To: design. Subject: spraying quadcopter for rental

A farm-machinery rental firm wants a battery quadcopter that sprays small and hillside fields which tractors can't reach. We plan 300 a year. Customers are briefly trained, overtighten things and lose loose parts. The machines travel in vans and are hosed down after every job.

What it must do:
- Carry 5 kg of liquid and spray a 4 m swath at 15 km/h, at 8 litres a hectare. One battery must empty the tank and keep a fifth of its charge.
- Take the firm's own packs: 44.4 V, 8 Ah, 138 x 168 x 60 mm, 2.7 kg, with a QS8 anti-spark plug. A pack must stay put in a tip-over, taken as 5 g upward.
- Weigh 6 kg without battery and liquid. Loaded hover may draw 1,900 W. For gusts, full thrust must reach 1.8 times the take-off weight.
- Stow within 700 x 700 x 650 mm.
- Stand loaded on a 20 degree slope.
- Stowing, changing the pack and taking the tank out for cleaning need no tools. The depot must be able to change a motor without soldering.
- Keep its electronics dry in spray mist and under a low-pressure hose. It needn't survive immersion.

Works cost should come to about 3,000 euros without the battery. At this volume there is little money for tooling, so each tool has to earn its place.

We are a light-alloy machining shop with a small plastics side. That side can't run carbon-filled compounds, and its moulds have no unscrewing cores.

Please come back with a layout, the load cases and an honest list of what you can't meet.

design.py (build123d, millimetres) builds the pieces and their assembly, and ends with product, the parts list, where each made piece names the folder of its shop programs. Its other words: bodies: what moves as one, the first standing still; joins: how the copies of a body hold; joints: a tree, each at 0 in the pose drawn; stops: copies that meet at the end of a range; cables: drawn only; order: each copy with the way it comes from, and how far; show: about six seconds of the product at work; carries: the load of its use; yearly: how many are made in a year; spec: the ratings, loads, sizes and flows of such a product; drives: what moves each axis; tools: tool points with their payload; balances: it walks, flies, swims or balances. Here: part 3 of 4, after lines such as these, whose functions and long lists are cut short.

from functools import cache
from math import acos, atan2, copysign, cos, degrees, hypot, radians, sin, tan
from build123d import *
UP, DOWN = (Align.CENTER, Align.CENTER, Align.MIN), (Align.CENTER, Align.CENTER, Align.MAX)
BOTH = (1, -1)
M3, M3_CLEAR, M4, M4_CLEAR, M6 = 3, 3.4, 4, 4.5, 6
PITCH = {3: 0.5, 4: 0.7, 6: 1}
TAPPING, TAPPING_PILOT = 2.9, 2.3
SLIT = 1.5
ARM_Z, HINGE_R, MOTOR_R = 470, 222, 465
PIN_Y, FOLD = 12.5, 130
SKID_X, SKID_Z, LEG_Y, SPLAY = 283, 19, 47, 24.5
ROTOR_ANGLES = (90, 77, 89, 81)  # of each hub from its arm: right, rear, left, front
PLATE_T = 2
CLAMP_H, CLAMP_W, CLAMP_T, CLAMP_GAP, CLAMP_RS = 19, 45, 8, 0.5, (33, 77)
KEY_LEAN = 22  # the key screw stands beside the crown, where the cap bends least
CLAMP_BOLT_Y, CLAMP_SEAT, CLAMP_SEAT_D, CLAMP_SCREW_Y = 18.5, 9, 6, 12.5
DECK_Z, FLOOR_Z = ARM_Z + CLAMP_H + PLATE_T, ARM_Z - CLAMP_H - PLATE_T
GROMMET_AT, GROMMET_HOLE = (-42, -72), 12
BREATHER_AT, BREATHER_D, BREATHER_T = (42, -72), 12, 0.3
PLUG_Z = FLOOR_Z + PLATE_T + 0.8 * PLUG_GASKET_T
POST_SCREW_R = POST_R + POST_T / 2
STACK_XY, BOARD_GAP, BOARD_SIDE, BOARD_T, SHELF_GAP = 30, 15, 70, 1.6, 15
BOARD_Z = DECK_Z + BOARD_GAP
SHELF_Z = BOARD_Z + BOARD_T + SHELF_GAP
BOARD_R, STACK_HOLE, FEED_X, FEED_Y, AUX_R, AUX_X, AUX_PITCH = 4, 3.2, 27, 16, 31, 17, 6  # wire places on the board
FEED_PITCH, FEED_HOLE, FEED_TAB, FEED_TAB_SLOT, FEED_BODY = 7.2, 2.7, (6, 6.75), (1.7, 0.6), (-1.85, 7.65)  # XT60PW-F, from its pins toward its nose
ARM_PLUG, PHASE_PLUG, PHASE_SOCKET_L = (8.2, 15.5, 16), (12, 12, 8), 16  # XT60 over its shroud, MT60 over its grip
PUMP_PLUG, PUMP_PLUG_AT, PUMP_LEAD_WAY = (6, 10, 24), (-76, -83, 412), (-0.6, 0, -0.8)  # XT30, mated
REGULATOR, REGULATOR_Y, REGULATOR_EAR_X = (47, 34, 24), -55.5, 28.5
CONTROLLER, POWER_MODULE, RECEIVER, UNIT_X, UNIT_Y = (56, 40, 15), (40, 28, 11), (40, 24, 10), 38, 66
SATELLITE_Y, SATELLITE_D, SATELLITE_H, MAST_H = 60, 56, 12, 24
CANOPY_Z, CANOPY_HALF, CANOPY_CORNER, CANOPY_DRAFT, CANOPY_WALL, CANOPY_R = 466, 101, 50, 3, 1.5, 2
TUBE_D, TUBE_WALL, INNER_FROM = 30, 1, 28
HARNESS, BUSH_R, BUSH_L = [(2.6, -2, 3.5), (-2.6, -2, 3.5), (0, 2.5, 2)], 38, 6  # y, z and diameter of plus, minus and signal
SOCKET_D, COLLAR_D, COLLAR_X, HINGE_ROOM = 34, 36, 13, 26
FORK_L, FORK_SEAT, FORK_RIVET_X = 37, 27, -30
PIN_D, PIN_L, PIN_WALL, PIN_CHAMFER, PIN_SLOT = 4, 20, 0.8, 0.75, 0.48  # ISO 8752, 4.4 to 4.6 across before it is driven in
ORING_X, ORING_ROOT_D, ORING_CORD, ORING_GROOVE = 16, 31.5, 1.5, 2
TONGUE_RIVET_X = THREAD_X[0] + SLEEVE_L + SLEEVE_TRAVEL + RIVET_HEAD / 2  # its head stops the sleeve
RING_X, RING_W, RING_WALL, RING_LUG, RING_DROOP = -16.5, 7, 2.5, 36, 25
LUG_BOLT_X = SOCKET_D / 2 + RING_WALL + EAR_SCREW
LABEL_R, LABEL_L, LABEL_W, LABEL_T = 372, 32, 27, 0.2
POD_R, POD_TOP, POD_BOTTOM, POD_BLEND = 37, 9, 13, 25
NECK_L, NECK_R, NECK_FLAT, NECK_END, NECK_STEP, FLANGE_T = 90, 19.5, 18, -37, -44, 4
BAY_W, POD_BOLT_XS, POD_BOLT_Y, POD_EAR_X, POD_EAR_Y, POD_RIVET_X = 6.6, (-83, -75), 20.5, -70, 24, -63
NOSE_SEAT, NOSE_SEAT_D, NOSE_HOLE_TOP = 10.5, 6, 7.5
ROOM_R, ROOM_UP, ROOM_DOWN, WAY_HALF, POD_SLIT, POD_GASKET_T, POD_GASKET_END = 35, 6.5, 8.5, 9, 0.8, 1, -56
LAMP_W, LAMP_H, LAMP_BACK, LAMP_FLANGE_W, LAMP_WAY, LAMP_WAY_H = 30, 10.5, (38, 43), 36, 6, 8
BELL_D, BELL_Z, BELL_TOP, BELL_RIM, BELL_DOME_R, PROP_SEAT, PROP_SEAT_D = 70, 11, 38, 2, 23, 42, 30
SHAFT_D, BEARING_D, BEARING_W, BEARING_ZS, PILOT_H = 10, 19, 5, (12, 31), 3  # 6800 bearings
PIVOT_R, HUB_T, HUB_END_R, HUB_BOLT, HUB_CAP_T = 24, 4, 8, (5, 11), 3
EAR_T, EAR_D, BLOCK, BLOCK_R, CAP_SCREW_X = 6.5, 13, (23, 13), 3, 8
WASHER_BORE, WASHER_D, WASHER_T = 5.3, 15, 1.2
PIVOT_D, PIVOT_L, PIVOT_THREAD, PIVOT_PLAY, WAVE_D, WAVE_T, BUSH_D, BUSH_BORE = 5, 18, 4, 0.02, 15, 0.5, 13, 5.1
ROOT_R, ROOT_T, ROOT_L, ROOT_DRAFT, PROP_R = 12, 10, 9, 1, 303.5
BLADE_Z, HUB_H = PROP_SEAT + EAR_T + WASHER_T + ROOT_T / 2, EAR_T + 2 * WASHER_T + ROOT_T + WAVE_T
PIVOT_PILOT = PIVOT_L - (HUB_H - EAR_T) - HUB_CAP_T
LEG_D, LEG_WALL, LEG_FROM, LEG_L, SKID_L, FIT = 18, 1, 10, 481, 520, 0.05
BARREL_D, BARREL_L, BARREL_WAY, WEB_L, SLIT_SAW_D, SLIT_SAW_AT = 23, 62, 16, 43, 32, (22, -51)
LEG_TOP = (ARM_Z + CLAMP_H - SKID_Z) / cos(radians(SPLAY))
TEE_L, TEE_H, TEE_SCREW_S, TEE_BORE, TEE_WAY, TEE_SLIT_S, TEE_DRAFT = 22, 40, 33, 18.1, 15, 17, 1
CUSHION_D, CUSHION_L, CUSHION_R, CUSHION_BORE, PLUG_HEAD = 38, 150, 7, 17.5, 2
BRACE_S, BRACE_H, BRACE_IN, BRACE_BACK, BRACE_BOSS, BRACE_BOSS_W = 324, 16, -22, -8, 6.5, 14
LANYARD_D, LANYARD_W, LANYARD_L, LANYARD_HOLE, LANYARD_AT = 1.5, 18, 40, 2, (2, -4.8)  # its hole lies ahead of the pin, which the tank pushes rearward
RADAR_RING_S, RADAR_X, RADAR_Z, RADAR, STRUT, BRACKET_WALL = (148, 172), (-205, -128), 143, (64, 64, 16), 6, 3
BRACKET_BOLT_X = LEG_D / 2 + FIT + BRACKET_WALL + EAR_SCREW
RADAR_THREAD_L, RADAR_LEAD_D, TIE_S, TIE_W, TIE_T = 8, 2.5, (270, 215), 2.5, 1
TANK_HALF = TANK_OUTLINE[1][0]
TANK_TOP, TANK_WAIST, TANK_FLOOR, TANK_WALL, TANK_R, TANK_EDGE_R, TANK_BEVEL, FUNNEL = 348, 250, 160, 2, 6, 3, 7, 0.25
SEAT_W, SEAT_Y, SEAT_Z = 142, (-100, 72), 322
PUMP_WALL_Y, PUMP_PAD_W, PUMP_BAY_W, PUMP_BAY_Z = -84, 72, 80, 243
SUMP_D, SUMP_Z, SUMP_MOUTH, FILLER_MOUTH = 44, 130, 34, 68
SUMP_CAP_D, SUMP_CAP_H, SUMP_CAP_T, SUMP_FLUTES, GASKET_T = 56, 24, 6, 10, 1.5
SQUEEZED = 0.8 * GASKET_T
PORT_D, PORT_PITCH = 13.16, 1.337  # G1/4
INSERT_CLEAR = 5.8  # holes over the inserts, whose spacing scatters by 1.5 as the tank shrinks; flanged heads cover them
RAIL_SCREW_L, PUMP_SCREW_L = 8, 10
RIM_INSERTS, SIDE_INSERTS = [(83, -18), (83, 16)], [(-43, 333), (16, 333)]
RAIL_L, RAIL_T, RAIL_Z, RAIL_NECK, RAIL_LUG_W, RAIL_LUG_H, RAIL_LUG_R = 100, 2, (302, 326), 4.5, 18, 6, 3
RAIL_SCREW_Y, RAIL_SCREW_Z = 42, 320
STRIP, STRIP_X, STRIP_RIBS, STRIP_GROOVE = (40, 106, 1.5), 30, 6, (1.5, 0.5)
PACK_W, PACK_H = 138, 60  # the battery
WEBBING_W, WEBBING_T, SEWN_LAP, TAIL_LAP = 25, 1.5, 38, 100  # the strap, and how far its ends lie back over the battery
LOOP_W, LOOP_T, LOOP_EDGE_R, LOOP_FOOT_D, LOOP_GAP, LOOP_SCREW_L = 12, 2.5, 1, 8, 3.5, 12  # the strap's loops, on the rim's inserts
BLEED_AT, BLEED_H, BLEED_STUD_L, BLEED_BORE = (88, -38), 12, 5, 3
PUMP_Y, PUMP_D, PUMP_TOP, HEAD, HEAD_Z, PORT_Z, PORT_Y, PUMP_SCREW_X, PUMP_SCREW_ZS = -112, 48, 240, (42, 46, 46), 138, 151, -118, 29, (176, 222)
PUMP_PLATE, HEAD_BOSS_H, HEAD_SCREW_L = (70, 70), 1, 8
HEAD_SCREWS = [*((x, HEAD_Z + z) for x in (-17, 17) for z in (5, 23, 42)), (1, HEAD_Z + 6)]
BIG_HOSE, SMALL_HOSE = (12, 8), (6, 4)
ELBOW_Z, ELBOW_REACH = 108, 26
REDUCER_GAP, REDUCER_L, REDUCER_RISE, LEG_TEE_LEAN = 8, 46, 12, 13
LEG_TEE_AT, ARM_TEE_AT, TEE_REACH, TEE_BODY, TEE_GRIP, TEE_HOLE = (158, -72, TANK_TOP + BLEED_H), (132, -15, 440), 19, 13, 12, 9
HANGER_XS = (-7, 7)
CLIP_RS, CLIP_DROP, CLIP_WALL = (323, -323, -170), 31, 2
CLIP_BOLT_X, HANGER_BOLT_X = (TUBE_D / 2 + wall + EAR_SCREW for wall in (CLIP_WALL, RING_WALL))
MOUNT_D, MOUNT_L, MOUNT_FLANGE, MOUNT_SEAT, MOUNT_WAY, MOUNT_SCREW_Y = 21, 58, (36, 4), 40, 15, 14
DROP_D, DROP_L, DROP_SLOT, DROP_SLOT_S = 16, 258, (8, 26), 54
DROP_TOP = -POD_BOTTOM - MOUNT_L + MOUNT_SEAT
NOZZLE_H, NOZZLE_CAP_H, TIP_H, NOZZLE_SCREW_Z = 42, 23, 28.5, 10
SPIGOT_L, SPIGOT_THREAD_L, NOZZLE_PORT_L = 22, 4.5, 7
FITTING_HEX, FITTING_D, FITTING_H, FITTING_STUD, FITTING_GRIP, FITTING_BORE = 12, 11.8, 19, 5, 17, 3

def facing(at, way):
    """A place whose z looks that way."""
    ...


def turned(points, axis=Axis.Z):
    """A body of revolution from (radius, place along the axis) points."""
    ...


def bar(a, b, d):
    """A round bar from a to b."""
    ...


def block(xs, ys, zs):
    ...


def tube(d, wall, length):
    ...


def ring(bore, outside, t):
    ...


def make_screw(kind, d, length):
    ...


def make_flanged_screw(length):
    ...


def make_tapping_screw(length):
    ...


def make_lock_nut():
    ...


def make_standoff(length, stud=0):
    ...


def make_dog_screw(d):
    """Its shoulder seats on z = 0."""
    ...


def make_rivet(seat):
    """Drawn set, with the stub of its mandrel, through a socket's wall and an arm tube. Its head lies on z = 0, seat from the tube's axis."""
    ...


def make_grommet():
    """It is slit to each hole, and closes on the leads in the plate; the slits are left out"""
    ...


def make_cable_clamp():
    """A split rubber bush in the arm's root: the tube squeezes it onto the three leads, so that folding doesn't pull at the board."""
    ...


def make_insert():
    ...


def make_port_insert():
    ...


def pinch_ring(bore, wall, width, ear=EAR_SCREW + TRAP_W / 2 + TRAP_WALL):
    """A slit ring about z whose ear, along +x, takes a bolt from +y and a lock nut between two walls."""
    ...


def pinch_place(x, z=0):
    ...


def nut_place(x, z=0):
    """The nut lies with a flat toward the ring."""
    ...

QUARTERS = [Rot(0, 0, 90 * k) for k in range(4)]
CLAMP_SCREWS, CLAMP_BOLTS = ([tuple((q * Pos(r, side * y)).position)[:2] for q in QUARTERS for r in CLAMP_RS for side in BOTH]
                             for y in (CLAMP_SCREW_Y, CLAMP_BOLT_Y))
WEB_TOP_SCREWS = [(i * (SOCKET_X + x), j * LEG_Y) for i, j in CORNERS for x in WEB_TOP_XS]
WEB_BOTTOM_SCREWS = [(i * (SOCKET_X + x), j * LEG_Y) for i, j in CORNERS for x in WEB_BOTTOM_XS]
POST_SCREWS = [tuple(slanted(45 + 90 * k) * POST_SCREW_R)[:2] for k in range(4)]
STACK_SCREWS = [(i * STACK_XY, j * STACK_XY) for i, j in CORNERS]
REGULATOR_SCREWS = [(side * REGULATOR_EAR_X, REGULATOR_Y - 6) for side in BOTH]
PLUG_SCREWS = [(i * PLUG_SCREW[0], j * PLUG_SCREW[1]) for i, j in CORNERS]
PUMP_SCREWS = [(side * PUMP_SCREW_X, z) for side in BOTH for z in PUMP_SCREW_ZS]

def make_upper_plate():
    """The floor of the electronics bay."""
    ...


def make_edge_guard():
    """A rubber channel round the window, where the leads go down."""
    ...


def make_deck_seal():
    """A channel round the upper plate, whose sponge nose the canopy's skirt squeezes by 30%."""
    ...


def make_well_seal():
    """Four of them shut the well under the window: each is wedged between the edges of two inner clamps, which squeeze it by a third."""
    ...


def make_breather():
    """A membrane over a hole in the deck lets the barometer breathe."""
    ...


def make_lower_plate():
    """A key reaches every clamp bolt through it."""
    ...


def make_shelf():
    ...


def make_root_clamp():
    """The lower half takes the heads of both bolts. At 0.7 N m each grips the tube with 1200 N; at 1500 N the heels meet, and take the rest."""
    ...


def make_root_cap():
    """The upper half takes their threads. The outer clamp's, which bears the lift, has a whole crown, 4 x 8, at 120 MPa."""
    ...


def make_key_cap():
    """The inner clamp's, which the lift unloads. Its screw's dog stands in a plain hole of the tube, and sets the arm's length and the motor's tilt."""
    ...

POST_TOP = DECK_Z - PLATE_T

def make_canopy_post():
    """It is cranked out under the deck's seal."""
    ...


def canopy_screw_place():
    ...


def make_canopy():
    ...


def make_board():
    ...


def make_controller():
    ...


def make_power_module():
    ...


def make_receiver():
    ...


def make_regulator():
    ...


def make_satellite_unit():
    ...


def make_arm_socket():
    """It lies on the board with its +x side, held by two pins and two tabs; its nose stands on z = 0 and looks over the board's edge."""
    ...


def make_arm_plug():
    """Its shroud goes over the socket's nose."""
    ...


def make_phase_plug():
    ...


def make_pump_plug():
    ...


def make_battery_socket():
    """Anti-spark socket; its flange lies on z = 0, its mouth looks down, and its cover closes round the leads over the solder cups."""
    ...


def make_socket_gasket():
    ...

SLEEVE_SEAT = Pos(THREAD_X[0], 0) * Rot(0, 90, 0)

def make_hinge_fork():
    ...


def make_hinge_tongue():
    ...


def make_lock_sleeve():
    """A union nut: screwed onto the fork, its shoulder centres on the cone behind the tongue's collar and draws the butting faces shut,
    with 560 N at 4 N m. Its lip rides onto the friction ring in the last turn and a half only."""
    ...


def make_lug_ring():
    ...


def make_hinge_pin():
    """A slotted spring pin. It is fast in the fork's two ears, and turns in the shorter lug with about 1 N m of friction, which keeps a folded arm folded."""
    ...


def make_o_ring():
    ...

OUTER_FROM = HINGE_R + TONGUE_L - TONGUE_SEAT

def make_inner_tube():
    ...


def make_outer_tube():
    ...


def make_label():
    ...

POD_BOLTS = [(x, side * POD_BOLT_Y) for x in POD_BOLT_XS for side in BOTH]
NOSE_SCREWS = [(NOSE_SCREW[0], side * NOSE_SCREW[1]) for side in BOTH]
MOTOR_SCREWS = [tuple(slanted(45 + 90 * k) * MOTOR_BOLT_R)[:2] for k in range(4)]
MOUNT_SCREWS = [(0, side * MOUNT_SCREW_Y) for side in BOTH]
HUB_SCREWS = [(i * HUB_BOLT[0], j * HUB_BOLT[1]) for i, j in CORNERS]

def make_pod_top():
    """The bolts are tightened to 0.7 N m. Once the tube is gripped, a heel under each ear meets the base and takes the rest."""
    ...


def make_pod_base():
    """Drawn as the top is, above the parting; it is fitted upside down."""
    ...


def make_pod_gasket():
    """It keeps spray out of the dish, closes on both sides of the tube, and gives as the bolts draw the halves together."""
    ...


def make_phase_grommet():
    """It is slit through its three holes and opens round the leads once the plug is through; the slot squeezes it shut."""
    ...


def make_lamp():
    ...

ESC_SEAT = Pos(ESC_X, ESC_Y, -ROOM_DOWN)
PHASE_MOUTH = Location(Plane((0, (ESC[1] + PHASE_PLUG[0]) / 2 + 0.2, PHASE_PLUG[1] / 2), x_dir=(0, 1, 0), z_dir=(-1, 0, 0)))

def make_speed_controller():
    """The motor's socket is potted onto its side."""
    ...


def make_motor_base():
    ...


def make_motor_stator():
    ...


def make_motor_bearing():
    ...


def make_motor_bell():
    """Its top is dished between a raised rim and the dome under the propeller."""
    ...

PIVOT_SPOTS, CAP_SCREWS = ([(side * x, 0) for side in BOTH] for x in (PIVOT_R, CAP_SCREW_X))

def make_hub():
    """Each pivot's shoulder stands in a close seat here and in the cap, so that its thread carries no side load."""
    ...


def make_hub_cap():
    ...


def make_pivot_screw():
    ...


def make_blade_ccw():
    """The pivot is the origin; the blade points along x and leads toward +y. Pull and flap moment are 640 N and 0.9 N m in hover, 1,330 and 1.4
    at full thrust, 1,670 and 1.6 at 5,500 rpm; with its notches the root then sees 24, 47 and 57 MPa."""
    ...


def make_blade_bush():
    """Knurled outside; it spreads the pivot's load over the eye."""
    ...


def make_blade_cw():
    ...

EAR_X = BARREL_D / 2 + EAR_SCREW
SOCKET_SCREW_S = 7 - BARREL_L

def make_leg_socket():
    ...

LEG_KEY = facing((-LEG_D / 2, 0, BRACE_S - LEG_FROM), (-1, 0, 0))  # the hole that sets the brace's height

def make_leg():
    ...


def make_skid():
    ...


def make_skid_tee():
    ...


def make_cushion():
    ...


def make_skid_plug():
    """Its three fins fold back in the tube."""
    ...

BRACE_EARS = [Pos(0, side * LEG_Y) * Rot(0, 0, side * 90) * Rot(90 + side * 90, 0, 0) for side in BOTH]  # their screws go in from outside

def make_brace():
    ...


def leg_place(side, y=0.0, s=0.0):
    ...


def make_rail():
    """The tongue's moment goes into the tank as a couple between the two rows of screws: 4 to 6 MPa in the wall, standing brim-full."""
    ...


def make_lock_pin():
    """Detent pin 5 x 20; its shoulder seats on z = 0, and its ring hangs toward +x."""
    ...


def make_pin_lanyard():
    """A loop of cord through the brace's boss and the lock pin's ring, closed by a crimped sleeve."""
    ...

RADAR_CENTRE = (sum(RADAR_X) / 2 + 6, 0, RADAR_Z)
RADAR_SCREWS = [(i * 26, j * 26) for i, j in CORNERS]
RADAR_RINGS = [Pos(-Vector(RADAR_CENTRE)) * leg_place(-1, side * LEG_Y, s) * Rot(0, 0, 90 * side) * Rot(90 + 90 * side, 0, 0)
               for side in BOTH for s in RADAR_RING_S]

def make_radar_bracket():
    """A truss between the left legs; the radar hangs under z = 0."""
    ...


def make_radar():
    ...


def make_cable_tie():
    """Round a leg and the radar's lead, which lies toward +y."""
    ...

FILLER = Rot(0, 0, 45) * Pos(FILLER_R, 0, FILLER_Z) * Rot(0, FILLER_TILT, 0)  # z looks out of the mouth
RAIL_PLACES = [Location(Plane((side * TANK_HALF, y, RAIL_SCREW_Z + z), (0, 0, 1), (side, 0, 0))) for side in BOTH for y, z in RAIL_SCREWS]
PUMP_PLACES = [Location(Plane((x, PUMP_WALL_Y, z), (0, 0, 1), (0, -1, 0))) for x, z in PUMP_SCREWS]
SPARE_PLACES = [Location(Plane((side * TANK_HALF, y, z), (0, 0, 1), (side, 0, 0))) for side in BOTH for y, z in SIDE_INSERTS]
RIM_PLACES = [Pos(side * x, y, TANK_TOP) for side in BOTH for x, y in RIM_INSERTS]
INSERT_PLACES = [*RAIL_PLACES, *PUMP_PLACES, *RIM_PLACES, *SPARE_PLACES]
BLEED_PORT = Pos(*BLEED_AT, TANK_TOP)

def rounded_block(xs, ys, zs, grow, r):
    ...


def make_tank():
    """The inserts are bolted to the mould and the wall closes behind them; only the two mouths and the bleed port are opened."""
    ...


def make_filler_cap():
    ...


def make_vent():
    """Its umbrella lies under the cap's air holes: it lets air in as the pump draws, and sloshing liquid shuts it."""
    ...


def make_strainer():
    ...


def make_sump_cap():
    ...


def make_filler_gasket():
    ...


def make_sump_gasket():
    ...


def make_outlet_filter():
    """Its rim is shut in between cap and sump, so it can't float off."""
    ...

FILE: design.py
def make_grip_strip():
    with BuildPart() as strip:
        Box(*STRIP, align=UP)
        with Locations((0, 0, STRIP[2])), GridLocations(STRIP[0] / STRIP_RIBS, 0, STRIP_RIBS - 1, 1):
            Box(STRIP_GROOVE[0], STRIP[1], STRIP_GROOVE[1], align=DOWN, mode=Mode.SUBTRACT)
    return strip.part


LOOP_X, LOOP_Y = (sum(pair) / 2 for pair in zip(*RIM_INSERTS))
LOOP_FEET = [(0, y - LOOP_Y) for _, y in RIM_INSERTS]
LOOP_H = LOOP_GAP + LOOP_T
PACK_RISE = SEAT_Z + 2 * STRIP[2] + PACK_H - TANK_TOP  # its top over the rim, as it lies on hook and loop tape


@cache
def loop_outline():
    with BuildSketch() as outline:
        SlotCenterPoint((0, 0), LOOP_FEET[1], LOOP_W)
    return outline.sketch


def make_strap_loop():
    """A bar on two feet, which stand on the rim's inserts; the strap passes between them and round its edges."""
    with BuildPart() as loop:
        extrude(loop_outline().moved(Pos(0, 0, LOOP_GAP)), amount=LOOP_T)
        fillet(loop.edges().filter_by(Plane.XY), LOOP_EDGE_R)
        with Locations(*LOOP_FEET):
            Cylinder(LOOP_FOOT_D / 2, LOOP_GAP, align=UP)
            Cylinder(INSERT_CLEAR / 2, LOOP_H, align=UP, mode=Mode.SUBTRACT)
    return loop.part

def make_battery_strap():
    """As it lies cinched over the battery, with the rim at z = 0: its sewn eye hangs on the left loop,
    and its tail goes round the right one and back onto itself."""
    corner, lap_z = PACK_W / 2 + WEBBING_T, PACK_RISE + WEBBING_T
    inner, outer = LOOP_X - LOOP_W / 2, LOOP_X + LOOP_W / 2
    with BuildSketch(Plane.XZ) as eyes:
        Polygon((inner, LOOP_GAP), (outer, LOOP_GAP), (outer, LOOP_H), (corner, lap_z), align=None)
        fillet(eyes.vertices().sort_by(Axis.Y)[:3], LOOP_EDGE_R)
        mirror(about=Plane.YZ)
    with BuildPart() as strap:
        with BuildSketch(Plane.XZ):
            for eye in eyes.sketch_local.faces():
                offset(eye, WEBBING_T, mode=Mode.ADD)
            with Locations((0, lap_z)):
                Rectangle(2 * corner, 2 * WEBBING_T)
            with Locations((SEWN_LAP - corner, lap_z)):
                Rectangle(2 * corner - SEWN_LAP - TAIL_LAP, WEBBING_T, align=(Align.MIN, Align.MIN), mode=Mode.SUBTRACT)
            add(eyes.sketch_local, mode=Mode.SUBTRACT)
        extrude(amount=WEBBING_W / 2, both=True)
    return strap.part


# ---------------------------------------------------------------- pump and plumbing

PUMP_PLATE_Z = sum(PUMP_SCREW_ZS) / 2
PUMP_BACK = PUMP_WALL_Y - PLATE_T - PUMP_Y
BARB_X = HEAD[0] / 2 + 18
HEAD_SCREW_PLACES = [facing((x, -HEAD[1] / 2 - HEAD_BOSS_H, z), (0, -1, 0)) for x, z in HEAD_SCREWS]


def make_pump_plate():
    with BuildPart() as plate:
        with BuildSketch():
            RectangleRounded(*PUMP_PLATE, 4)
            RectangleRounded(36, 40, 6, mode=Mode.SUBTRACT)
            with Locations(*((x, z - PUMP_PLATE_Z) for x, z in PUMP_SCREWS)):
                Circle(INSERT_CLEAR / 2, mode=Mode.SUBTRACT)
        extrude(amount=PLATE_T)
    return plate.part


def make_pump():
    """Motor can, crank case, valve head and pressure switch, about the motor's axis; heights are from the floor."""
    top, y = HEAD_Z + HEAD[2], PORT_Y - PUMP_Y
    front = -HEAD[1] / 2
    with BuildPart() as pump:
        add(turned([(0, top), (PUMP_D / 2, top), (PUMP_D / 2, top + 11), (PUMP_D / 2 - 1, top + 11), (PUMP_D / 2 - 1, top + 12), (PUMP_D / 2 - 0.4, top + 12),
                    (PUMP_D / 2 - 0.4, PUMP_TOP - 3), (PUMP_D / 2 - 3, PUMP_TOP), (0, PUMP_TOP)]))
        add([rounded_block((-HEAD[0] / 2, HEAD[0] / 2), (front, -front), (HEAD_Z, top + 2), 0, 3),
             rounded_block((-12, 16), (front + 3, 10), (HEAD_Z - 13, HEAD_Z + 4), 0, 2),
             block((-PUMP_SCREW_X - 5, PUMP_SCREW_X + 5), (PUMP_BACK - 3, PUMP_BACK), (PUMP_SCREW_ZS[0] - 6, PUMP_SCREW_ZS[1] + 6))])
        add([bar((x, front + 1, z), (x, front - 3, z), 13) for x, z in ((-9, top - 10), (6, top - 12), (-8, HEAD_Z + 11))])
        add([bar((x, front + 4, z), (x, front - HEAD_BOSS_H, z), 6.5) for x, z in HEAD_SCREWS])
        add([bar((-HEAD[0] / 2 - 6, y, PORT_Z), (HEAD[0] / 2 + 6, y, PORT_Z), 15), bar((-BARB_X, y, PORT_Z), (BARB_X, y, PORT_Z), BIG_HOSE[1])])
        add([bar((-BARB_X, y, PORT_Z), (BARB_X, y, PORT_Z), 6), bar((0, 0, PORT_Z - 3), (0, 0, PORT_Z + 8), 28),
             bar((0, 0, top + 16), (0, 0, PUMP_TOP - 6), 31),
             bar((0, 0, top - 14), (0, 0, top - 2), 26), bar((0, 0, top - 14), (0, 0, PUMP_TOP - 2), 5.05), bar((0, 0, top + 18), (0, PUMP_D, top + 18), 2),
             bar((0, 0, top - 6), (0, PUMP_D, top - 6), 2), *(place * bar((0, 0, 0), (0, 0, -HEAD_SCREW_L - 1), M3) for place in HEAD_SCREW_PLACES),
             *(bar((x, PUMP_BACK - 4, z), (x, PUMP_BACK, z), INSERT_CLEAR) for x, z in PUMP_SCREWS)], mode=Mode.SUBTRACT)
    return pump.part


def make_pump_head_screw():
    with BuildPart() as screw:
        add(turned([(0, -HEAD_SCREW_L), (M3 / 2, -HEAD_SCREW_L), (M3 / 2, 0), (2.7, 0), (2.7, 1), (1.7, 2), (0, 2)]))
        with Locations((0, 0, 2)):
            Box(2.8, 0.7, 2, mode=Mode.SUBTRACT)
            Box(0.7, 2.8, 2, mode=Mode.SUBTRACT)
    return screw.part


def make_pump_rotor():
    top = HEAD_Z + HEAD[2]
    with BuildPart() as rotor:
        add([bar((0, 0, top - 14), (0, 0, PUMP_TOP - 2), 5), bar((0, 0, top + 18), (0, 0, PUMP_TOP - 9), 30), bar((1.5, 0, top - 12), (1.5, 0, top - 4), 19)])
    return rotor.part


def push_in_port(d, body, reach):
    """The barrel of a push-in fitting along z with its release collar, and what is bored out of it."""
    barrel = turned([(0, 0), (body / 2 - 1, 0), (body / 2 - 1, reach - 13), (body / 2, reach - 12),
                     (body / 2, reach - 3), (d / 2 + 1, reach - 3), (d / 2 + 1, reach - 1.5),
                     (d / 2 + 2.5, reach - 1.5), (d / 2 + 2.5, reach), (0, reach)])
    return barrel, turned([(0, -1), (d / 3, -1), (d / 3, reach - TEE_GRIP), (d / 2, reach - TEE_GRIP), (d / 2, reach), (0, reach)])


def make_hose_tee():
    """The run lies along x, the branch looks down."""
    ports = [(facing((0, 0, 0), way), *push_in_port(SMALL_HOSE[0], TEE_BODY, TEE_REACH)) for way in ((1, 0, 0), (-1, 0, 0), (0, 0, -1))]
    with BuildPart() as tee:
        add([place * barrel for place, barrel, _ in ports])
        add([bar((side * TEE_HOLE, -TEE_BODY / 2 + 0.5, -TEE_HOLE), (side * TEE_HOLE, TEE_BODY / 2 + 0.5, -TEE_HOLE), 7.5) for side in BOTH])
        add([place * bore for place, _, bore in ports] + [bar((side * TEE_HOLE, -9, -TEE_HOLE), (side * TEE_HOLE, 9, -TEE_HOLE), M3_CLEAR) for side in BOTH],
            mode=Mode.SUBTRACT)
    return tee.part


def make_reducer():
    ports = [(facing((REDUCER_L / 2, 0, 0), (way, 0, 0)), *push_in_port(d, body, REDUCER_L / 2))
             for way, d, body in ((-1, BIG_HOSE[0], 20), (1, SMALL_HOSE[0], 19))]
    with BuildPart() as reducer:
        add([place * barrel for place, barrel, _ in ports])
        add([place * bore for place, _, bore in ports], mode=Mode.SUBTRACT)
    return reducer.part


SUMP_CAP_Z = SUMP_Z - SQUEEZED
ELBOW_DROP = SUMP_CAP_Z - SUMP_CAP_T - ELBOW_Z


def make_elbow():
    """G1/4 stud upward from z = 0; the hose goes in from +x."""
    barrel, bore = push_in_port(BIG_HOSE[0], 20, ELBOW_REACH)
    port = facing((0, 0, -ELBOW_DROP), (1, 0, 0))
    with BuildPart() as elbow:
        with BuildSketch():
            RegularPolygon(10, 6, major_radius=False)
        extrude(amount=-4)
        add([bar((0, 0, 0), (0, 0, SUMP_CAP_T), PORT_D),
             turned([(0, -4), (9.5, -4), (9.5, -ELBOW_DROP - 7), (7, -ELBOW_DROP - 9.5), (0, -ELBOW_DROP - 9.5)]), port * barrel])
        add([port * bore, bar((0, 0, SUMP_CAP_T), (0, 0, -ELBOW_DROP - 4.5), 8.5)], mode=Mode.SUBTRACT)
    return elbow.part


def make_bleed_valve():
    """Its M6 stud, with a sealing ring under the hexagon, stands in the tank's top; the hose goes in from +x."""
    barrel, bore = push_in_port(SMALL_HOSE[0], TEE_BODY, TEE_REACH)
    port = facing((0, 0, BLEED_H), (1, 0, 0))
    with BuildPart() as valve:
        with BuildSketch():
            RegularPolygon(7, 6, major_radius=False)
        extrude(amount=4)
        add([turned([(0, -BLEED_STUD_L), (M6 / 2, -BLEED_STUD_L), (M6 / 2, 4), (6.8, 4), (6.8, BLEED_H + 7), (2, BLEED_H + 7), (2, BLEED_H + 11),
                     (5.5, BLEED_H + 11), (5.5, BLEED_H + 16), (0, BLEED_H + 16)]), port * barrel])
        add([port * bore, bar((0, 0, -BLEED_STUD_L), (0, 0, BLEED_H), BLEED_BORE)], mode=Mode.SUBTRACT)
    return valve.part


def ends(place, depth=TEE_GRIP):
    """Where a hose stops in a port that looks along the place's z, where it leaves, and which way."""
    return (place * Pos(0, 0, -depth)).position, place.position, Plane(place).z_dir


REDUCER = Pos(BARB_X + REDUCER_GAP / 2, PORT_Y, PORT_Z) * Rot(0, -REDUCER_RISE, 0) * Pos(REDUCER_GAP / 2, 0)
ELBOW = Pos(0, 0, SUMP_CAP_Z - SUMP_CAP_T) * Rot(0, 0, 200)
LEG_TEE = Pos(LEG_TEE_AT) * Rot(-LEG_TEE_LEAN, 0, 0) * Rot(0, 90, 0)
ARM_TEE = Pos(ARM_TEE_AT)
BLEED = BLEED_PORT * Rot(0, 0, -75)
TEE_PORTS = [facing(Vector(way) * TEE_REACH, way) for way in ((1, 0, 0), (-1, 0, 0), (0, 0, -1))]
# One end, the other, how far from each the hose turns (or one bend, where their axes cross), and the radius of its bends.
# Polyurethane hose bears R35 at 12 x 8 and R15 at 6 x 4.
HOSES = {
    "suction": (ends(ELBOW * facing((ELBOW_REACH, 0, -ELBOW_DROP), (1, 0, 0))), ends(facing((-BARB_X, PORT_Y, PORT_Z), (-1, 0, 0))), (88, 76), 48),
    "outlet": (ends(facing((BARB_X, PORT_Y, PORT_Z), (1, 0, 0))), ends(REDUCER * facing((0, 0, 0), (-1, 0, 0))), None, 36),
    "riser": (ends(REDUCER * facing((REDUCER_L, 0, 0), (1, 0, 0))), ends(LEG_TEE * TEE_PORTS[0]), (38, 128), 70),
    "feed": (ends(LEG_TEE * TEE_PORTS[1]), ends(ARM_TEE * TEE_PORTS[2]), (16, 19), 22),
    "bleed": (ends(LEG_TEE * TEE_PORTS[2]), ends(BLEED * facing((TEE_REACH, 0, BLEED_H), (1, 0, 0))), None, 20),
}


def make_hose(name):
    (a0, a1, out), (b0, b1, back), runs, radius = HOSES[name]
    corners = [a1 + out * runs[0], b1 + back * runs[1]] if runs else [Axis(a1, out).intersect(Axis(b1, back))]
    outside, bore = BIG_HOSE if name in ("suction", "outlet") else SMALL_HOSE
    with BuildPart() as hose:
        with BuildLine():
            FilletPolyline(a0, *corners, b0, radius=radius)
        with BuildSketch(Plane(origin=a0, z_dir=out)):
            Circle(outside / 2)
            Circle(bore / 2, mode=Mode.SUBTRACT)
        sweep()
    return hose.part


def make_hose_clamp():
    with BuildPart() as clamp:
        add([ring(BIG_HOSE[0], BIG_HOSE[0] + 1.6, 6),
             *(block((BIG_HOSE[0] / 2 + 0.2, BIG_HOSE[0] / 2 + 6), (y - 0.4, y + 0.4), (z, z + 2.5)) for y, z in ((-2, 0), (2, 3.5)))])
    return clamp.part


def make_hose_clip():
    with BuildPart() as clip:
        add(pinch_ring(TUBE_D, CLIP_WALL, RING_W, CLIP_DROP - TUBE_D / 2 - CLIP_WALL))
        add(ring(SMALL_HOSE[0] + 0.6, SMALL_HOSE[0] + 5, RING_W).translate((CLIP_DROP, 0, -RING_W / 2)))
        add([bar((CLIP_DROP, 0, -RING_W), (CLIP_DROP, 0, RING_W), SMALL_HOSE[0] + 0.6), block((0, 2 * CLIP_DROP), (-SLIT / 2, SLIT / 2), (-RING_W, RING_W))],
            mode=Mode.SUBTRACT)
    return clip.part


HANGER_RINGS = [Pos(x, 0, 0) * Rot(-100, 0, 0) * Rot(0, 90, 0) * Rot(0, 0, 180) for x in HANGER_XS]
HANGER_FACE, HANGER_DROP = ARM_TEE_AT[1] + TEE_BODY / 2 + 0.5, ARM_TEE_AT[2] - ARM_Z - TEE_HOLE


def make_tee_hanger():
    """Two rings round the arm, along x, and a plate for the tee."""
    with BuildPart() as hanger:
        add([place * pinch_ring(TUBE_D, RING_WALL, RING_W) for place in HANGER_RINGS])
        add(block((-TEE_HOLE - 4, TEE_HOLE + 4), (HANGER_FACE, HANGER_FACE + 6), (HANGER_DROP - 4, -TUBE_D / 2 - 0.5)))
        add([bar((side * TEE_HOLE, HANGER_FACE, HANGER_DROP), (side * TEE_HOLE, HANGER_FACE + 6, HANGER_DROP), TAPPING_PILOT) for side in BOTH],
            mode=Mode.SUBTRACT)
    return hanger.part


MOUNT_OUTSIDE = [(MOUNT_D / 2 - 0.5, -MOUNT_L), (MOUNT_D / 2, 0.5 - MOUNT_L), (MOUNT_D / 2, -MOUNT_FLANGE[1]),
                 (MOUNT_FLANGE[0] / 2, -MOUNT_FLANGE[1]), (MOUNT_FLANGE[0] / 2, 0)]
MOUNT_INSIDE = [(DROP_D / 2 + 0.5, -MOUNT_L), (DROP_D / 2 + FIT, 0.5 - MOUNT_L), (DROP_D / 2 + FIT, MOUNT_SEAT - MOUNT_L),
                (MOUNT_WAY / 2, MOUNT_SEAT - MOUNT_L), (MOUNT_WAY / 2, 0)]


def make_drop_mount():
    with BuildPart() as mount:
        add(turned([*MOUNT_OUTSIDE, *reversed(MOUNT_INSIDE)]))
        with Locations(*MOUNT_SCREWS):
            Cylinder(M3_CLEAR / 2, MOUNT_FLANGE[1], align=DOWN, mode=Mode.SUBTRACT)
    return mount.part


NOZZLE_SCREW = facing((DROP_D / 2, 0, NOZZLE_SCREW_Z), (1, 0, 0))
SPIGOT_R = DROP_D / 2 - LEG_WALL - 0.15


def drop_slot():
    with BuildSketch(Plane.YZ) as slot:
        with Locations((0, -DROP_SLOT_S)):
            SlotOverall(DROP_SLOT[1], DROP_SLOT[0], rotation=90)
    return slot.sketch


def make_drop_tube():
    """It hangs from z = 0; the hose enters by the slot toward -x."""
    with BuildPart() as drop:
        add(tube(DROP_D, LEG_WALL, DROP_L).translate((0, 0, -DROP_L)))
        extrude(drop_slot(), amount=-DROP_D, mode=Mode.SUBTRACT)
        add(Pos(0, 0, -DROP_L) * NOZZLE_SCREW * bar((0, 0, 1), (0, 0, -3), M3_CLEAR), mode=Mode.SUBTRACT)
    return drop.part


def make_slot_grommet():
    with BuildPart() as grommet:
        extrude(offset(drop_slot(), 0.8, mode=Mode.PRIVATE), amount=-DROP_D)
        add(tube(DROP_D + 1.2, LEG_WALL + 1.2, DROP_L).translate((0, 0, -DROP_L)), mode=Mode.INTERSECT)
        add(make_drop_tube(), mode=Mode.SUBTRACT)
        extrude(offset(drop_slot(), -0.9, mode=Mode.PRIVATE), amount=-DROP_D, mode=Mode.SUBTRACT)
    return grommet.part


def make_nozzle_body():
    """The tube's end seats on z = 0; the drip stop looks toward -x, its blind boss and the flange's tab toward +x."""
    stop, seat = facing((0, 0, -16), (-1, 0, 0)), SPIGOT_L - NOZZLE_PORT_L
    with BuildPart() as body:
        add(turned([(0, SPIGOT_L), (SPIGOT_R, SPIGOT_L), (SPIGOT_R, 0), (12, 0), (12, -3), (8.5, -4), (8.5, -8), (11.5, -12),
                    (11.5, -20), (8, -25), (8, -NOZZLE_H - 12), (0, -NOZZLE_H - 12)]))
        add(stop * turned([(0, 0), (9.5, 0), (9.5, 14), (15, 16), (15, 30), (12, 33), (6, 33), (6, 36), (0, 36)]))
        with Locations(stop * Pos(0, 0, 24)), PolarLocations(15, 10):
            Box(2.4, 2.4, 12)
        add([stop * turned([(0, 0), (6, 0), (6, -13), (4.5, -14.5), (0, -14.5)]), bar((11, 0, 0), (11, 0, -3), 8)])
        add([turned([(0, SPIGOT_L), (M6 / 2, SPIGOT_L), (M6 / 2, seat), (1.5, seat), (1.5, -NOZZLE_H - 12), (0, -NOZZLE_H - 12)]),
             NOZZLE_SCREW * bar((0, 0, 0), (0, 0, -LEG_WALL - SPIGOT_THREAD_L), M3)], mode=Mode.SUBTRACT)
    return body.part


def make_nozzle_fitting():
    """Push-in fitting M6 for 6 mm hose, with its release collar. The hose is plugged in below the drop tube, then drawn up into it with the nozzle."""
    hose, collar = SMALL_HOSE[0] / 2, FITTING_H - 2.5
    with BuildPart() as fitting:
        with BuildSketch():
            RegularPolygon(FITTING_HEX / 2, 6, major_radius=False)
        extrude(amount=4)
        add(turned([(0, -FITTING_STUD), (M6 / 2, -FITTING_STUD), (M6 / 2, 0), (FITTING_D / 2, 0), (FITTING_D / 2, collar), (hose + 1, collar),
                    (hose + 1, collar + 1), (hose + 2, collar + 1), (hose + 2, FITTING_H), (0, FITTING_H)]))
        add([bar((0, 0, -FITTING_STUD), (0, 0, FITTING_H), FITTING_BORE), bar((0, 0, FITTING_H - FITTING_GRIP), (0, 0, FITTING_H), 2 * hose)],
            mode=Mode.SUBTRACT)
    return fitting.part


def make_nozzle_cap():
    with BuildPart() as cap:
        add(turned([(8, 0), (12.5, 0), (13.5, -1), (13.5, -12), (11, -NOZZLE_CAP_H + 2), (9, -NOZZLE_CAP_H), (5, -NOZZLE_CAP_H), (5, -14), (8, -14)]))
        with BuildSketch(Plane.YZ):
            with Locations((14, -10), (-14, -10)):
                RectangleRounded(7, 19, 2)
        extrude(amount=2, both=True)
        with PolarLocations(12, 12, 15):
            Box(4, 2.4, 4, mode=Mode.SUBTRACT)
    return cap.part


def make_spray_tip():
    with BuildPart() as tip:
        add(turned([(2, -12), (7.5, -12), (7.5, -14), (5, -14), (5, 1 - TIP_H), (4, -TIP_H), (0.5, -TIP_H), (0.5, 3 - TIP_H), (2, 5 - TIP_H)]))
        add(block((-6, 6), (-0.6, 0.6), (-TIP_H, 1.5 - TIP_H)), mode=Mode.SUBTRACT)
    return tip.part


# ---------------------------------------------------------------- places

SIDES = ("right", "rear", "left", "front")
ARMS = [Pos(0, 0, ARM_Z) * q for q in QUARTERS]
HINGES = [arm * Pos(HINGE_R, 0) for arm in ARMS]
PODS = [arm * Pos(MOTOR_R, 0) for arm in ARMS]
ROTORS = [pod * Rot(0, 0, angle) for pod, angle in zip(PODS, ROTOR_ANGLES)]
PIVOTS = [rotor * Rot(0, 0, turn) * Pos(PIVOT_R, 0) for rotor in ROTORS for turn in (0, 180)]
CW_PIVOTS, CCW_PIVOTS = PIVOTS[0:2] + PIVOTS[4:6], PIVOTS[2:4] + PIVOTS[6:8]
SPRAYERS = [pod * Pos(0, 0, DROP_TOP) for pod in PODS[::2]]
NOZZLES = [place * Pos(0, 0, -DROP_L) for place in SPRAYERS]
LEGS = [leg_place(side, j * LEG_Y) for side in BOTH for j in BOTH]
SOCKETS = [leg * Pos(0, 0, LEG_TOP) for leg in LEGS]
CLAMPS, CAPS = ([arm * Pos(r, 0) * Rot(side * 90, 0, 0) * Rot(0, 90, 0) for arm in ARMS for r in CLAMP_RS] for side in (-1, 1))
ROOT_KEYS = [arm * Rot(KEY_LEAN, 0, 0) * Pos(CLAMP_RS[0], 0, TUBE_D / 2) for arm in ARMS]
TIES = [LEGS[3] * Pos(0, 0, s) for s in TIE_S]
BRACES = [leg_place(side, 0, BRACE_S) for side in BOTH]
BRACE_BODIES = [BRACES[0], BRACES[1] * Rot(180, 0, 0)]  # the left one is turned over, so that both slots open to the rear
LANYARDS = [brace * Pos(LANYARD_AT[0] + (LANYARD_W + LANYARD_HOLE - LANYARD_D) / 2 - FIT, side * LANYARD_AT[1], BRACE_H / 2 + 1 - LANYARD_L / 2)
            * Rot(90, 0, 0) for side, brace in zip(BOTH, BRACES)]
SKID_ENDS = [facing((side * SKID_X, j * SKID_L / 2, SKID_Z), (0, j, 0)) for side in BOTH for j in BOTH]
ALONG, OVER = Rot(0, 90, 0), Rot(180, 0, 0)
FEED_Z = BOARD_Z + BOARD_T + ARM_PLUG[0] / 2
FEEDS = [q * Pos(FEED_X + FEED_BODY[1], side * FEED_Y, FEED_Z) * ALONG for q in QUARTERS[::2] for side in (-1, 1)]  # in the order of the arms
LUGS = [hinge * Pos(RING_X, 0) * Rot(RING_DROOP - 90, 0, 0) * ALONG for hinge in HINGES]
CLIPS = [ARMS[0 if r > 0 else 2] * Pos(abs(r), 0) * ALONG for r in CLIP_RS]
HANGER = Pos(ARM_TEE_AT[0], 0, ARM_Z)
PUMP_PLUG_PLACE = Location(Plane(PUMP_PLUG_AT, x_dir=Vector(PUMP_LEAD_WAY).cross(Vector(0, 1, 0)), z_dir=-Vector(PUMP_LEAD_WAY)))
WASHER_ZS = (PROP_SEAT + EAR_T, BLADE_Z + ROOT_T / 2)
HUB_TOP = PROP_SEAT + HUB_H

if __name__ == "__main__":
    def cap_screw(d, length):
        return make_screw("ISO4762", d, length)

    def button_screw(d, length):
        return make_screw("ISO7380", d, length)

    def at(places, piece, local=Pos()):
        return [place * local * piece for place in places]

    def on(places, points, z, piece, local=Pos()):
        return [place * Pos(x, y, z) * local * piece for place in places for x, y in points]

    frame = [Pos()]
    assembly = Compound(children=[
        Pos(0, 0, FLOOR_Z) * make_lower_plate(),  # Lower plate-1
        Pos(0, 0, DECK_Z - PLATE_T) * make_upper_plate(),  # Upper plate-1
        *at(CLAMPS, make_root_clamp()),  # Root clamp
        *at(CAPS[::2], make_key_cap()),  # Key cap
        *at(CAPS[1::2], make_root_cap()),  # Root cap
        *on(frame, CLAMP_BOLTS, ARM_Z - CLAMP_SEAT, cap_screw(M3, 16), OVER),  # Clamp bolt
        *at(ROOT_KEYS, make_dog_screw(M3)),  # Root key screw
        *on(frame, CLAMP_SCREWS, DECK_Z, button_screw(M3, 8)),  # Clamp top screw
        *on(frame, CLAMP_SCREWS, FLOOR_Z, button_screw(M3, 8), OVER),  # Clamp bottom screw
        *at(SOCKETS, make_leg_socket()),  # Leg socket
        *on(frame, WEB_TOP_SCREWS, DECK_Z, cap_screw(M3, 8)),  # Socket top screw
        *on(frame, WEB_BOTTOM_SCREWS, FLOOR_Z, button_screw(M3, 8), OVER),  # Socket bottom screw
        *at(SOCKETS, cap_screw(M3, 8), pinch_place(EAR_X, SOCKET_SCREW_S)),  # Socket pinch screw
        *at(QUARTERS, make_canopy_post(), Rot(0, 0, 45) * Pos(POST_SCREW_R, 0, POST_TOP)),  # Canopy post
        *on(frame, POST_SCREWS, DECK_Z, button_screw(M3, 8)),  # Post screw
        Pos(0, 0, CANOPY_Z) * make_canopy(),  # Canopy-1
        *at(QUARTERS, button_screw(M3, 8), Rot(0, 0, 45) * canopy_screw_place()),  # Canopy screw
        Pos(*GROMMET_AT, DECK_Z) * make_grommet(),  # Grommet-1
        Pos(0, 0, DECK_Z - PLATE_T) * make_edge_guard(),  # Edge guard-1
        Pos(0, 0, DECK_Z - PLATE_T) * make_deck_seal(),  # Deck seal-1
        *at(ARMS, make_well_seal(), Rot(0, 0, 45)),  # Well seal
        Pos(*BREATHER_AT, DECK_Z) * make_breather(),  # Breather-1
        Pos(0, 0, FLOOR_Z + PLATE_T) * make_socket_gasket(),  # Socket gasket-1
        Pos(0, 0, PLUG_Z) * make_battery_socket(),  # Battery socket-1
        *on(frame, PLUG_SCREWS, FLOOR_Z, button_screw(M3, 8), OVER),  # Battery socket screw
        *on(frame, STACK_SCREWS, DECK_Z, make_standoff(BOARD_GAP)),  # Board standoff
        *on(frame, STACK_SCREWS, DECK_Z - PLATE_T, button_screw(M3, 8), OVER),  # Standoff screw
        Pos(0, 0, BOARD_Z) * make_board(),  # Distribution board-1
        *at(FEEDS, make_arm_socket()),  # Arm socket
        *at(FEEDS, make_arm_plug()),  # Arm plug
        *on(frame, STACK_SCREWS, BOARD_Z + BOARD_T, make_standoff(SHELF_GAP, 6)),  # Shelf standoff
        Pos(0, 0, SHELF_Z) * make_shelf(),  # Shelf-1
        *on(frame, STACK_SCREWS, SHELF_Z + PLATE_T, button_screw(M3, 8)),  # Shelf screw
        Pos(0, 0, SHELF_Z + PLATE_T) * make_controller(),  # Flight controller-1
        Pos(0, SATELLITE_Y, SHELF_Z + PLATE_T) * make_satellite_unit(),  # Satellite unit-1
        Pos(UNIT_X, UNIT_Y, DECK_Z) * make_power_module(),  # Power module-1
        Pos(-UNIT_X, UNIT_Y, DECK_Z) * make_receiver(),  # Receiver-1
        Pos(0, REGULATOR_Y, DECK_Z) * make_regulator(),  # Pump regulator-1
        *on(frame, REGULATOR_SCREWS, DECK_Z + 2, button_screw(M3, 8)),  # Regulator screw
        *on(frame, REGULATOR_SCREWS, DECK_Z - PLATE_T, make_lock_nut(), OVER),  # Regulator nut
        *at(ARMS, make_inner_tube(), Pos(INNER_FROM, 0)),  # Inner tube
        *at(ARMS, make_cable_clamp(), Pos(BUSH_R, 0)),  # Cable clamp
        *at(HINGES, make_hinge_fork()),  # Hinge fork
        *at(HINGES, make_rivet(SOCKET_D / 2), Pos(FORK_RIVET_X, 0, SOCKET_D / 2)),  # Fork rivet
        *at(LUGS, make_lug_ring()),  # Lug ring
        *at(LUGS, cap_screw(M3, 12), pinch_place(LUG_BOLT_X)),  # Lug screw
        *at(LUGS, make_lock_nut(), nut_place(LUG_BOLT_X)),  # Lug nut
        *at(HINGES, make_hinge_pin(), Pos(0, PIN_Y, -PIN_L / 2)),  # Hinge pin
        *at(HINGES, make_hinge_tongue()),  # Hinge tongue
        *at(HINGES, make_o_ring(), Pos(ORING_X, 0) * ALONG),  # Sleeve ring
        *at(HINGES, make_lock_sleeve(), SLEEVE_SEAT),  # Lock sleeve
        *at(HINGES, make_rivet(SOCKET_D / 2), Pos(TONGUE_RIVET_X, 0, SOCKET_D / 2)),  # Tongue rivet
        *at(ARMS, make_outer_tube(), Pos(OUTER_FROM, 0)),  # Outer tube
        *at(ARMS, make_label(), Pos(LABEL_R, 0)),  # Warning label
        *at(PODS, make_pod_top()),  # Pod top
        *at(PODS, make_pod_base(), OVER),  # Pod base
        *at(PODS, make_pod_gasket()),  # Pod gasket
        *at(PODS, make_phase_grommet()),  # Phase grommet
        *on(PODS, POD_BOLTS, FLANGE_T, cap_screw(M3, 8)),  # Pod bolt
        *on(PODS, NOSE_SCREWS, -NOSE_SEAT, button_screw(M3, 16), OVER),  # Nose screw
        *at(PODS, make_rivet(NECK_FLAT), Pos(POD_RIVET_X, 0, NECK_FLAT)),  # Pod rivet

        *at(PODS, make_speed_controller(), ESC_SEAT),  # Speed controller
        *at(PODS, make_phase_plug(), ESC_SEAT * PHASE_MOUTH),  # Phase plug
        *at(PODS, make_lamp(), Pos(0, 0, -LAMP_H)),  # Lamp
        *at(PODS, make_motor_base()),  # Motor base
        *at(PODS, make_motor_stator()),  # Motor stator
        *at([pod * Pos(0, 0, z) for pod in PODS for z in BEARING_ZS], make_motor_bearing()),  # Motor bearing
        *at(ROTORS, make_motor_bell()),  # Motor bell
        *on(PODS, MOTOR_SCREWS, ROOM_UP, button_screw(M4, 8), OVER),  # Motor screw
        *at(ROTORS, make_hub(), Pos(0, 0, PROP_SEAT)),  # Hub
        *at(ROTORS, make_hub_cap(), Pos(0, 0, HUB_TOP)),  # Hub cap
        *on(ROTORS, HUB_SCREWS, PROP_SEAT + HUB_T, cap_screw(M3, 8)),  # Hub screw
        *on(ROTORS, CAP_SCREWS, HUB_TOP + HUB_CAP_T, cap_screw(M3, 8)),  # Hub cap screw
        *at(PIVOTS, make_pivot_screw(), Pos(0, 0, PROP_SEAT + EAR_T - PIVOT_PILOT)),  # Pivot screw
        *at([pivot * Pos(0, 0, z) for pivot in PIVOTS for z in WASHER_ZS], ring(WASHER_BORE, WASHER_D, WASHER_T)),  # Blade washer
        *at(PIVOTS, ring(WASHER_BORE, WAVE_D, WAVE_T), Pos(0, 0, HUB_TOP - WAVE_T)),  # Wave spring
        *at(CW_PIVOTS, make_blade_cw(), Pos(0, 0, BLADE_Z)),  # Blade CW
        *at(CCW_PIVOTS, make_blade_ccw(), Pos(0, 0, BLADE_Z)),  # Blade CCW
        *at(PIVOTS, make_blade_bush(), Pos(0, 0, BLADE_Z)),  # Blade bush
        *at(LEGS, make_leg(), Pos(0, 0, LEG_FROM)),  # Leg
        *at(LEGS, make_skid_tee()),  # Skid tee
        *at(LEGS, cap_screw(M3, 12), pinch_place(EAR_X, TEE_SCREW_S)),  # Tee pinch screw
        *at(LEGS, make_lock_nut(), nut_place(EAR_X, TEE_SCREW_S)),  # Tee nut
        *at(LEGS, make_tapping_screw(9.5), facing((BARREL_D / 2 + 1, 0, 0), (1, 0, 0))),  # Skid screw
        *at([leg_place(side) for side in BOTH], make_skid(), Rot(90, 0, 0)),  # Skid
        *at(SKID_ENDS, make_cushion(), Pos(0, 0, PLUG_HEAD - CUSHION_L)),  # Cushion
        *at(SKID_ENDS, make_skid_plug()),  # Skid plug
        *at(BRACE_BODIES, make_brace()),  # Brace
        *at([brace * ear for brace in BRACES for ear in BRACE_EARS], cap_screw(M3, 8), pinch_place(EAR_X)),  # Brace screw
        *at(LEGS, make_dog_screw(M4), Pos(0, 0, LEG_FROM) * LEG_KEY),  # Brace key screw
        *at(BRACES, make_lock_pin(), Pos(BRACE_BOSS, 0) * ALONG),  # Lock pin
        *at(LANYARDS, make_pin_lanyard()),  # Pin lanyard
        Pos(RADAR_CENTRE) * make_radar_bracket(),  # Radar bracket-1
        *at([Pos(RADAR_CENTRE) * place for place in RADAR_RINGS], cap_screw(M3, 12), pinch_place(BRACKET_BOLT_X)),  # Bracket screw
        *at([Pos(RADAR_CENTRE) * place for place in RADAR_RINGS], make_lock_nut(), nut_place(BRACKET_BOLT_X)),  # Bracket nut
        Pos(RADAR_CENTRE) * make_radar(),  # Radar-1
        *on([Pos(RADAR_CENTRE)], RADAR_SCREWS, STRUT, button_screw(M3, 12)),  # Radar screw
        *at(TIES, make_cable_tie()),  # Cable tie
        Pos() * make_tank(),  # Tank-1
        *at(INSERT_PLACES, make_insert()),  # Tank insert
        BLEED_PORT * make_port_insert(),  # Port insert-1
        *at(QUARTERS[::2], make_rail(), Pos(TANK_HALF, 0, RAIL_SCREW_Z)),  # Tank rail
        *at(RAIL_PLACES, make_flanged_screw(RAIL_SCREW_L), Pos(0, 0, RAIL_T)),  # Rail screw
        *at(SPARE_PLACES, button_screw(M4, 6)),  # Blanking screw
        *on(frame, [(side * STRIP_X, 0) for side in BOTH], SEAT_Z, make_grip_strip()),  # Grip strip
        *on(frame, [(side * LOOP_X, LOOP_Y) for side in BOTH], TANK_TOP, make_strap_loop()),  # Strap loop
        *at(RIM_PLACES, make_flanged_screw(LOOP_SCREW_L), Pos(0, 0, LOOP_H)),  # Loop screw
        Pos(0, LOOP_Y, TANK_TOP) * make_battery_strap(),  # Battery strap-1
        FILLER * make_strainer(),  # Strainer-1
        FILLER * Pos(0, 0, SQUEEZED - GASKET_T) * make_filler_gasket(),  # Filler gasket-1
        FILLER * Pos(0, 0, SQUEEZED) * make_filler_cap(),  # Filler cap-1
        FILLER * Pos(0, 0, SQUEEZED) * make_vent(),  # Vent-1
        Pos(0, 0, SUMP_CAP_Z) * make_sump_cap(),  # Sump cap-1
        Pos(0, 0, SUMP_CAP_Z) * make_sump_gasket(),  # Sump gasket-1
        Pos(0, 0, SUMP_CAP_Z) * make_outlet_filter(),  # Outlet filter-1
        ELBOW * make_elbow(),  # Outlet elbow-1
        Pos(0, PUMP_WALL_Y, PUMP_PLATE_Z) * Rot(90, 0, 0) * make_pump_plate(),  # Pump plate-1
        Pos(0, PUMP_Y) * make_pump(),  # Pump-1
        Pos(0, PUMP_Y) * make_pump_rotor(),  # Pump rotor-1
        *at([Pos(0, PUMP_Y) * place for place in HEAD_SCREW_PLACES], make_pump_head_screw()),  # Pump head screw
        PUMP_PLUG_PLACE * make_pump_plug(),  # Pump plug-1
        *at(PUMP_PLACES, make_flanged_screw(PUMP_SCREW_L), Pos(0, 0, PLATE_T + 3)),  # Pump screw
        Pos() * make_hose("suction"),  # Suction hose-1
        Pos() * make_hose("outlet"),  # Outlet hose-1
        Pos() * make_hose("riser"),  # Riser hose-1
        Pos() * make_hose("feed"),  # Feed hose-1
        Pos() * make_hose("bleed"),  # Bleed hose-1
        *at([facing((side * (BARB_X - 9), PORT_Y, PORT_Z), (side, 0, 0)) for side in BOTH], make_hose_clamp()),  # Hose clamp
        REDUCER * make_reducer(),  # Reducer-1
        *at([LEG_TEE, ARM_TEE], make_hose_tee()),  # Hose tee
        BLEED * make_bleed_valve(),  # Bleed valve-1
        HANGER * make_tee_hanger(),  # Tee hanger-1
        *at([HANGER * place for place in HANGER_RINGS], cap_screw(M3, 12), pinch_place(HANGER_BOLT_X)),  # Hanger screw
        *at([HANGER * place for place in HANGER_RINGS], make_lock_nut(), nut_place(HANGER_BOLT_X)),  # Hanger nut
        *at([ARM_TEE * facing((side * TEE_HOLE, 0.5 - TEE_BODY / 2, -TEE_HOLE), (0, -1, 0)) for side in BOTH], make_tapping_screw(19)),  # Hose tee screw
        *at(CLIPS, make_hose_clip()),  # Hose clip
        *at(CLIPS, cap_screw(M3, 12), pinch_place(CLIP_BOLT_X)),  # Clip screw
        *at(CLIPS, make_lock_nut(), nut_place(CLIP_BOLT_X)),  # Clip nut
        *at(PODS[::2], make_drop_mount(), Pos(0, 0, -POD_BOTTOM)),  # Drop mount
        *on(PODS[::2], MOUNT_SCREWS, -POD_BOTTOM - MOUNT_FLANGE[1], cap_screw(M3, 8), OVER),  # Mount screw
        *at(SPRAYERS, make_drop_tube()),  # Drop tube
        *at(SPRAYERS, make_slot_grommet()),  # Slot grommet
        *at(NOZZLES, make_nozzle_body()),  # Nozzle body
        *at(NOZZLES, make_nozzle_fitting(), Pos(0, 0, SPIGOT_L)),  # Nozzle fitting
        *at(NOZZLES, button_screw(M3, 5), NOZZLE_SCREW),  # Nozzle screw
        *at(NOZZLES, make_nozzle_cap(), Pos(0, 0, -NOZZLE_H)),  # Nozzle cap
        *at(NOZZLES, make_spray_tip(), Pos(0, 0, -NOZZLE_H)),  # Spray tip
    ])


# ---------------------------------------------------------------- product


def made(folder, material, finish, **more):
    return {"folder": folder, "material": material, "finish": finish, **more}


def bought(name, finish, material, grams, **more):
    return {"bought": name, "finish": finish, "material": material, "grams": grams, **more}


def fastener(name):
    return {"bought": name, "finish": "stainless steel"}


def thread(male, d, start, end, pitch=None):
    return {"male": male, "d": d, "pitch": pitch or PITCH[d], "from": list(start), "to": list(end)}


def tapped(d, points, z0, z1):
    return [thread(False, d, (x, y, z0), (x, y, z1)) for x, y in points]


def some(name, k=0, each=1):
    """The k-th set of copies of a piece."""
    return [f"{name}-{k * each + n + 1}" for n in range(each)]


def one(name, k=0):
    return f"{name}-{k + 1}"


def point(place, *p):
    return [round(v, 4) for v in (place * Pos(*p)).position]


def heading(place, *v):
    return [round(c, 6) for c in ((place * Pos(*v)).position - place.position).normalized()]


def put(copies, way=None, travel=40, **more):
    return {"put": [copies] if isinstance(copies, str) else copies, **({"from": list(way), "travel": travel} if way else {}), **more}


def bolted(screw, nut, places, only=None):
    """A pinch bolt goes in from +y of its place; its nut comes from beside the ear."""
    return [step for n, place in enumerate(places) if only in (None, n) for step in (
        put(one(screw, n), heading(place, 0, 1, 0), 20),
        put(one(nut, n), path=[[length * c for c in heading(place, *way)] for length, way in ((4.5, (0, -1, 0)), (15, (1, 0, 0)))]))]


def blade(k, n):
    return one("Blade CCW" if k % 2 else "Blade CW", k // 2 * 2 + n)


ALU, ANODISED, NYLON, BLACK = "aluminium 6061-T6", "black anodised", "PA12", "black plastic"
LAMINATE, CARBON = "phenolic laminate", "#26262a plastic"
MOTOR = "brushless outrunner motor 6215, 180 KV, 44.4 V, 30 A, 48 A for a minute, sealed"
PUMP = "diaphragm pump with DC motor 12 V 25 W, 2 L/min, 4 bar, with pressure switch"
NOZZLE = "spray nozzle with diaphragm drip stop, bayonet cap and 110 degree tip, 0.4 L/min"
HOSE_FINISH = "#dfe4ea plastic"

pieces = {
    "Lower plate": made("lower_plate", LAMINATE, CARBON),
    "Upper plate": made("upper_plate", LAMINATE, CARBON),
    "Shelf": made("shelf", LAMINATE, CARBON),
    "Pump plate": made("pump_plate", LAMINATE, CARBON),
    "Root clamp": made("root_clamp", ALU, ANODISED),
    "Root cap": made("root_cap", ALU, ANODISED),
    "Key cap": made("key_cap", ALU, ANODISED),
    "Socket gasket": made("socket_gasket", "rubber EPDM", "black rubber"),
    "Leg socket": made("leg_socket", ALU, ANODISED),
    "Canopy post": made("canopy_post", "aluminium 6063-T6", ANODISED),
    "Canopy": made("canopy", "ASA", "#ffa800 plastic"),
    "Distribution board": made("distribution_board", "FR4", "green"),
    "Hinge fork": made("hinge_fork", ALU, ANODISED),
    "Hinge tongue": made("hinge_tongue", ALU, ANODISED),
    "Lock sleeve": made("lock_sleeve", ALU, ANODISED),
    "Lug ring": made("lug_ring", NYLON, BLACK),
    "Pod top": made("pod_top", ALU, ANODISED),
    "Pod base": made("pod_base", ALU, ANODISED),
    "Pod gasket": made("pod_gasket", "rubber EPDM", "black rubber"),
    "Hub": made("hub", ALU, ANODISED),
    "Hub cap": made("hub_cap", ALU, ANODISED),
    "Blade CW": made("blade_cw", "PA6-GF30", "#2e2c31 plastic"),
    "Blade CCW": made("blade_ccw", "PA6-GF30", "#2e2c31 plastic"),
    "Blade bush": made("blade_bush", "aluminium 7075-T6", "hard anodised"),
    "Leg": made("leg", ALU, ANODISED),
    "Skid": made("skid", ALU, ANODISED),
    "Skid tee": made("skid_tee", "PA6-GF30", BLACK),
    "Cushion": made("cushion", "foam", "black foam"),
    "Brace": made("brace", ALU, ANODISED),
    "Radar bracket": made("radar_bracket", NYLON, BLACK),
    "Tank": made("tank", "HDPE", "#e6e8f0 plastic"),
    "Tank rail": made("tank_rail", "aluminium 6063-T6", ANODISED),
    "Strap loop": made("strap_loop", ALU, "clear anodised aluminium"),
    "Filler cap": made("filler_cap", "PP", "#2b2b30 plastic"),
    "Sump cap": made("sump_cap", "PP", "#dcdde0 plastic", threads=[thread(False, PORT_D, (0, 0, -SUMP_CAP_T), (0, 0, 0), PORT_PITCH)]),
    "Filler gasket": made("filler_gasket", "rubber EPDM", "black rubber"),
    "Sump gasket": made("sump_gasket", "rubber EPDM", "black rubber"),
    "Tee hanger": made("tee_hanger", NYLON, BLACK),
    "Hose clip": made("hose_clip", NYLON, BLACK),
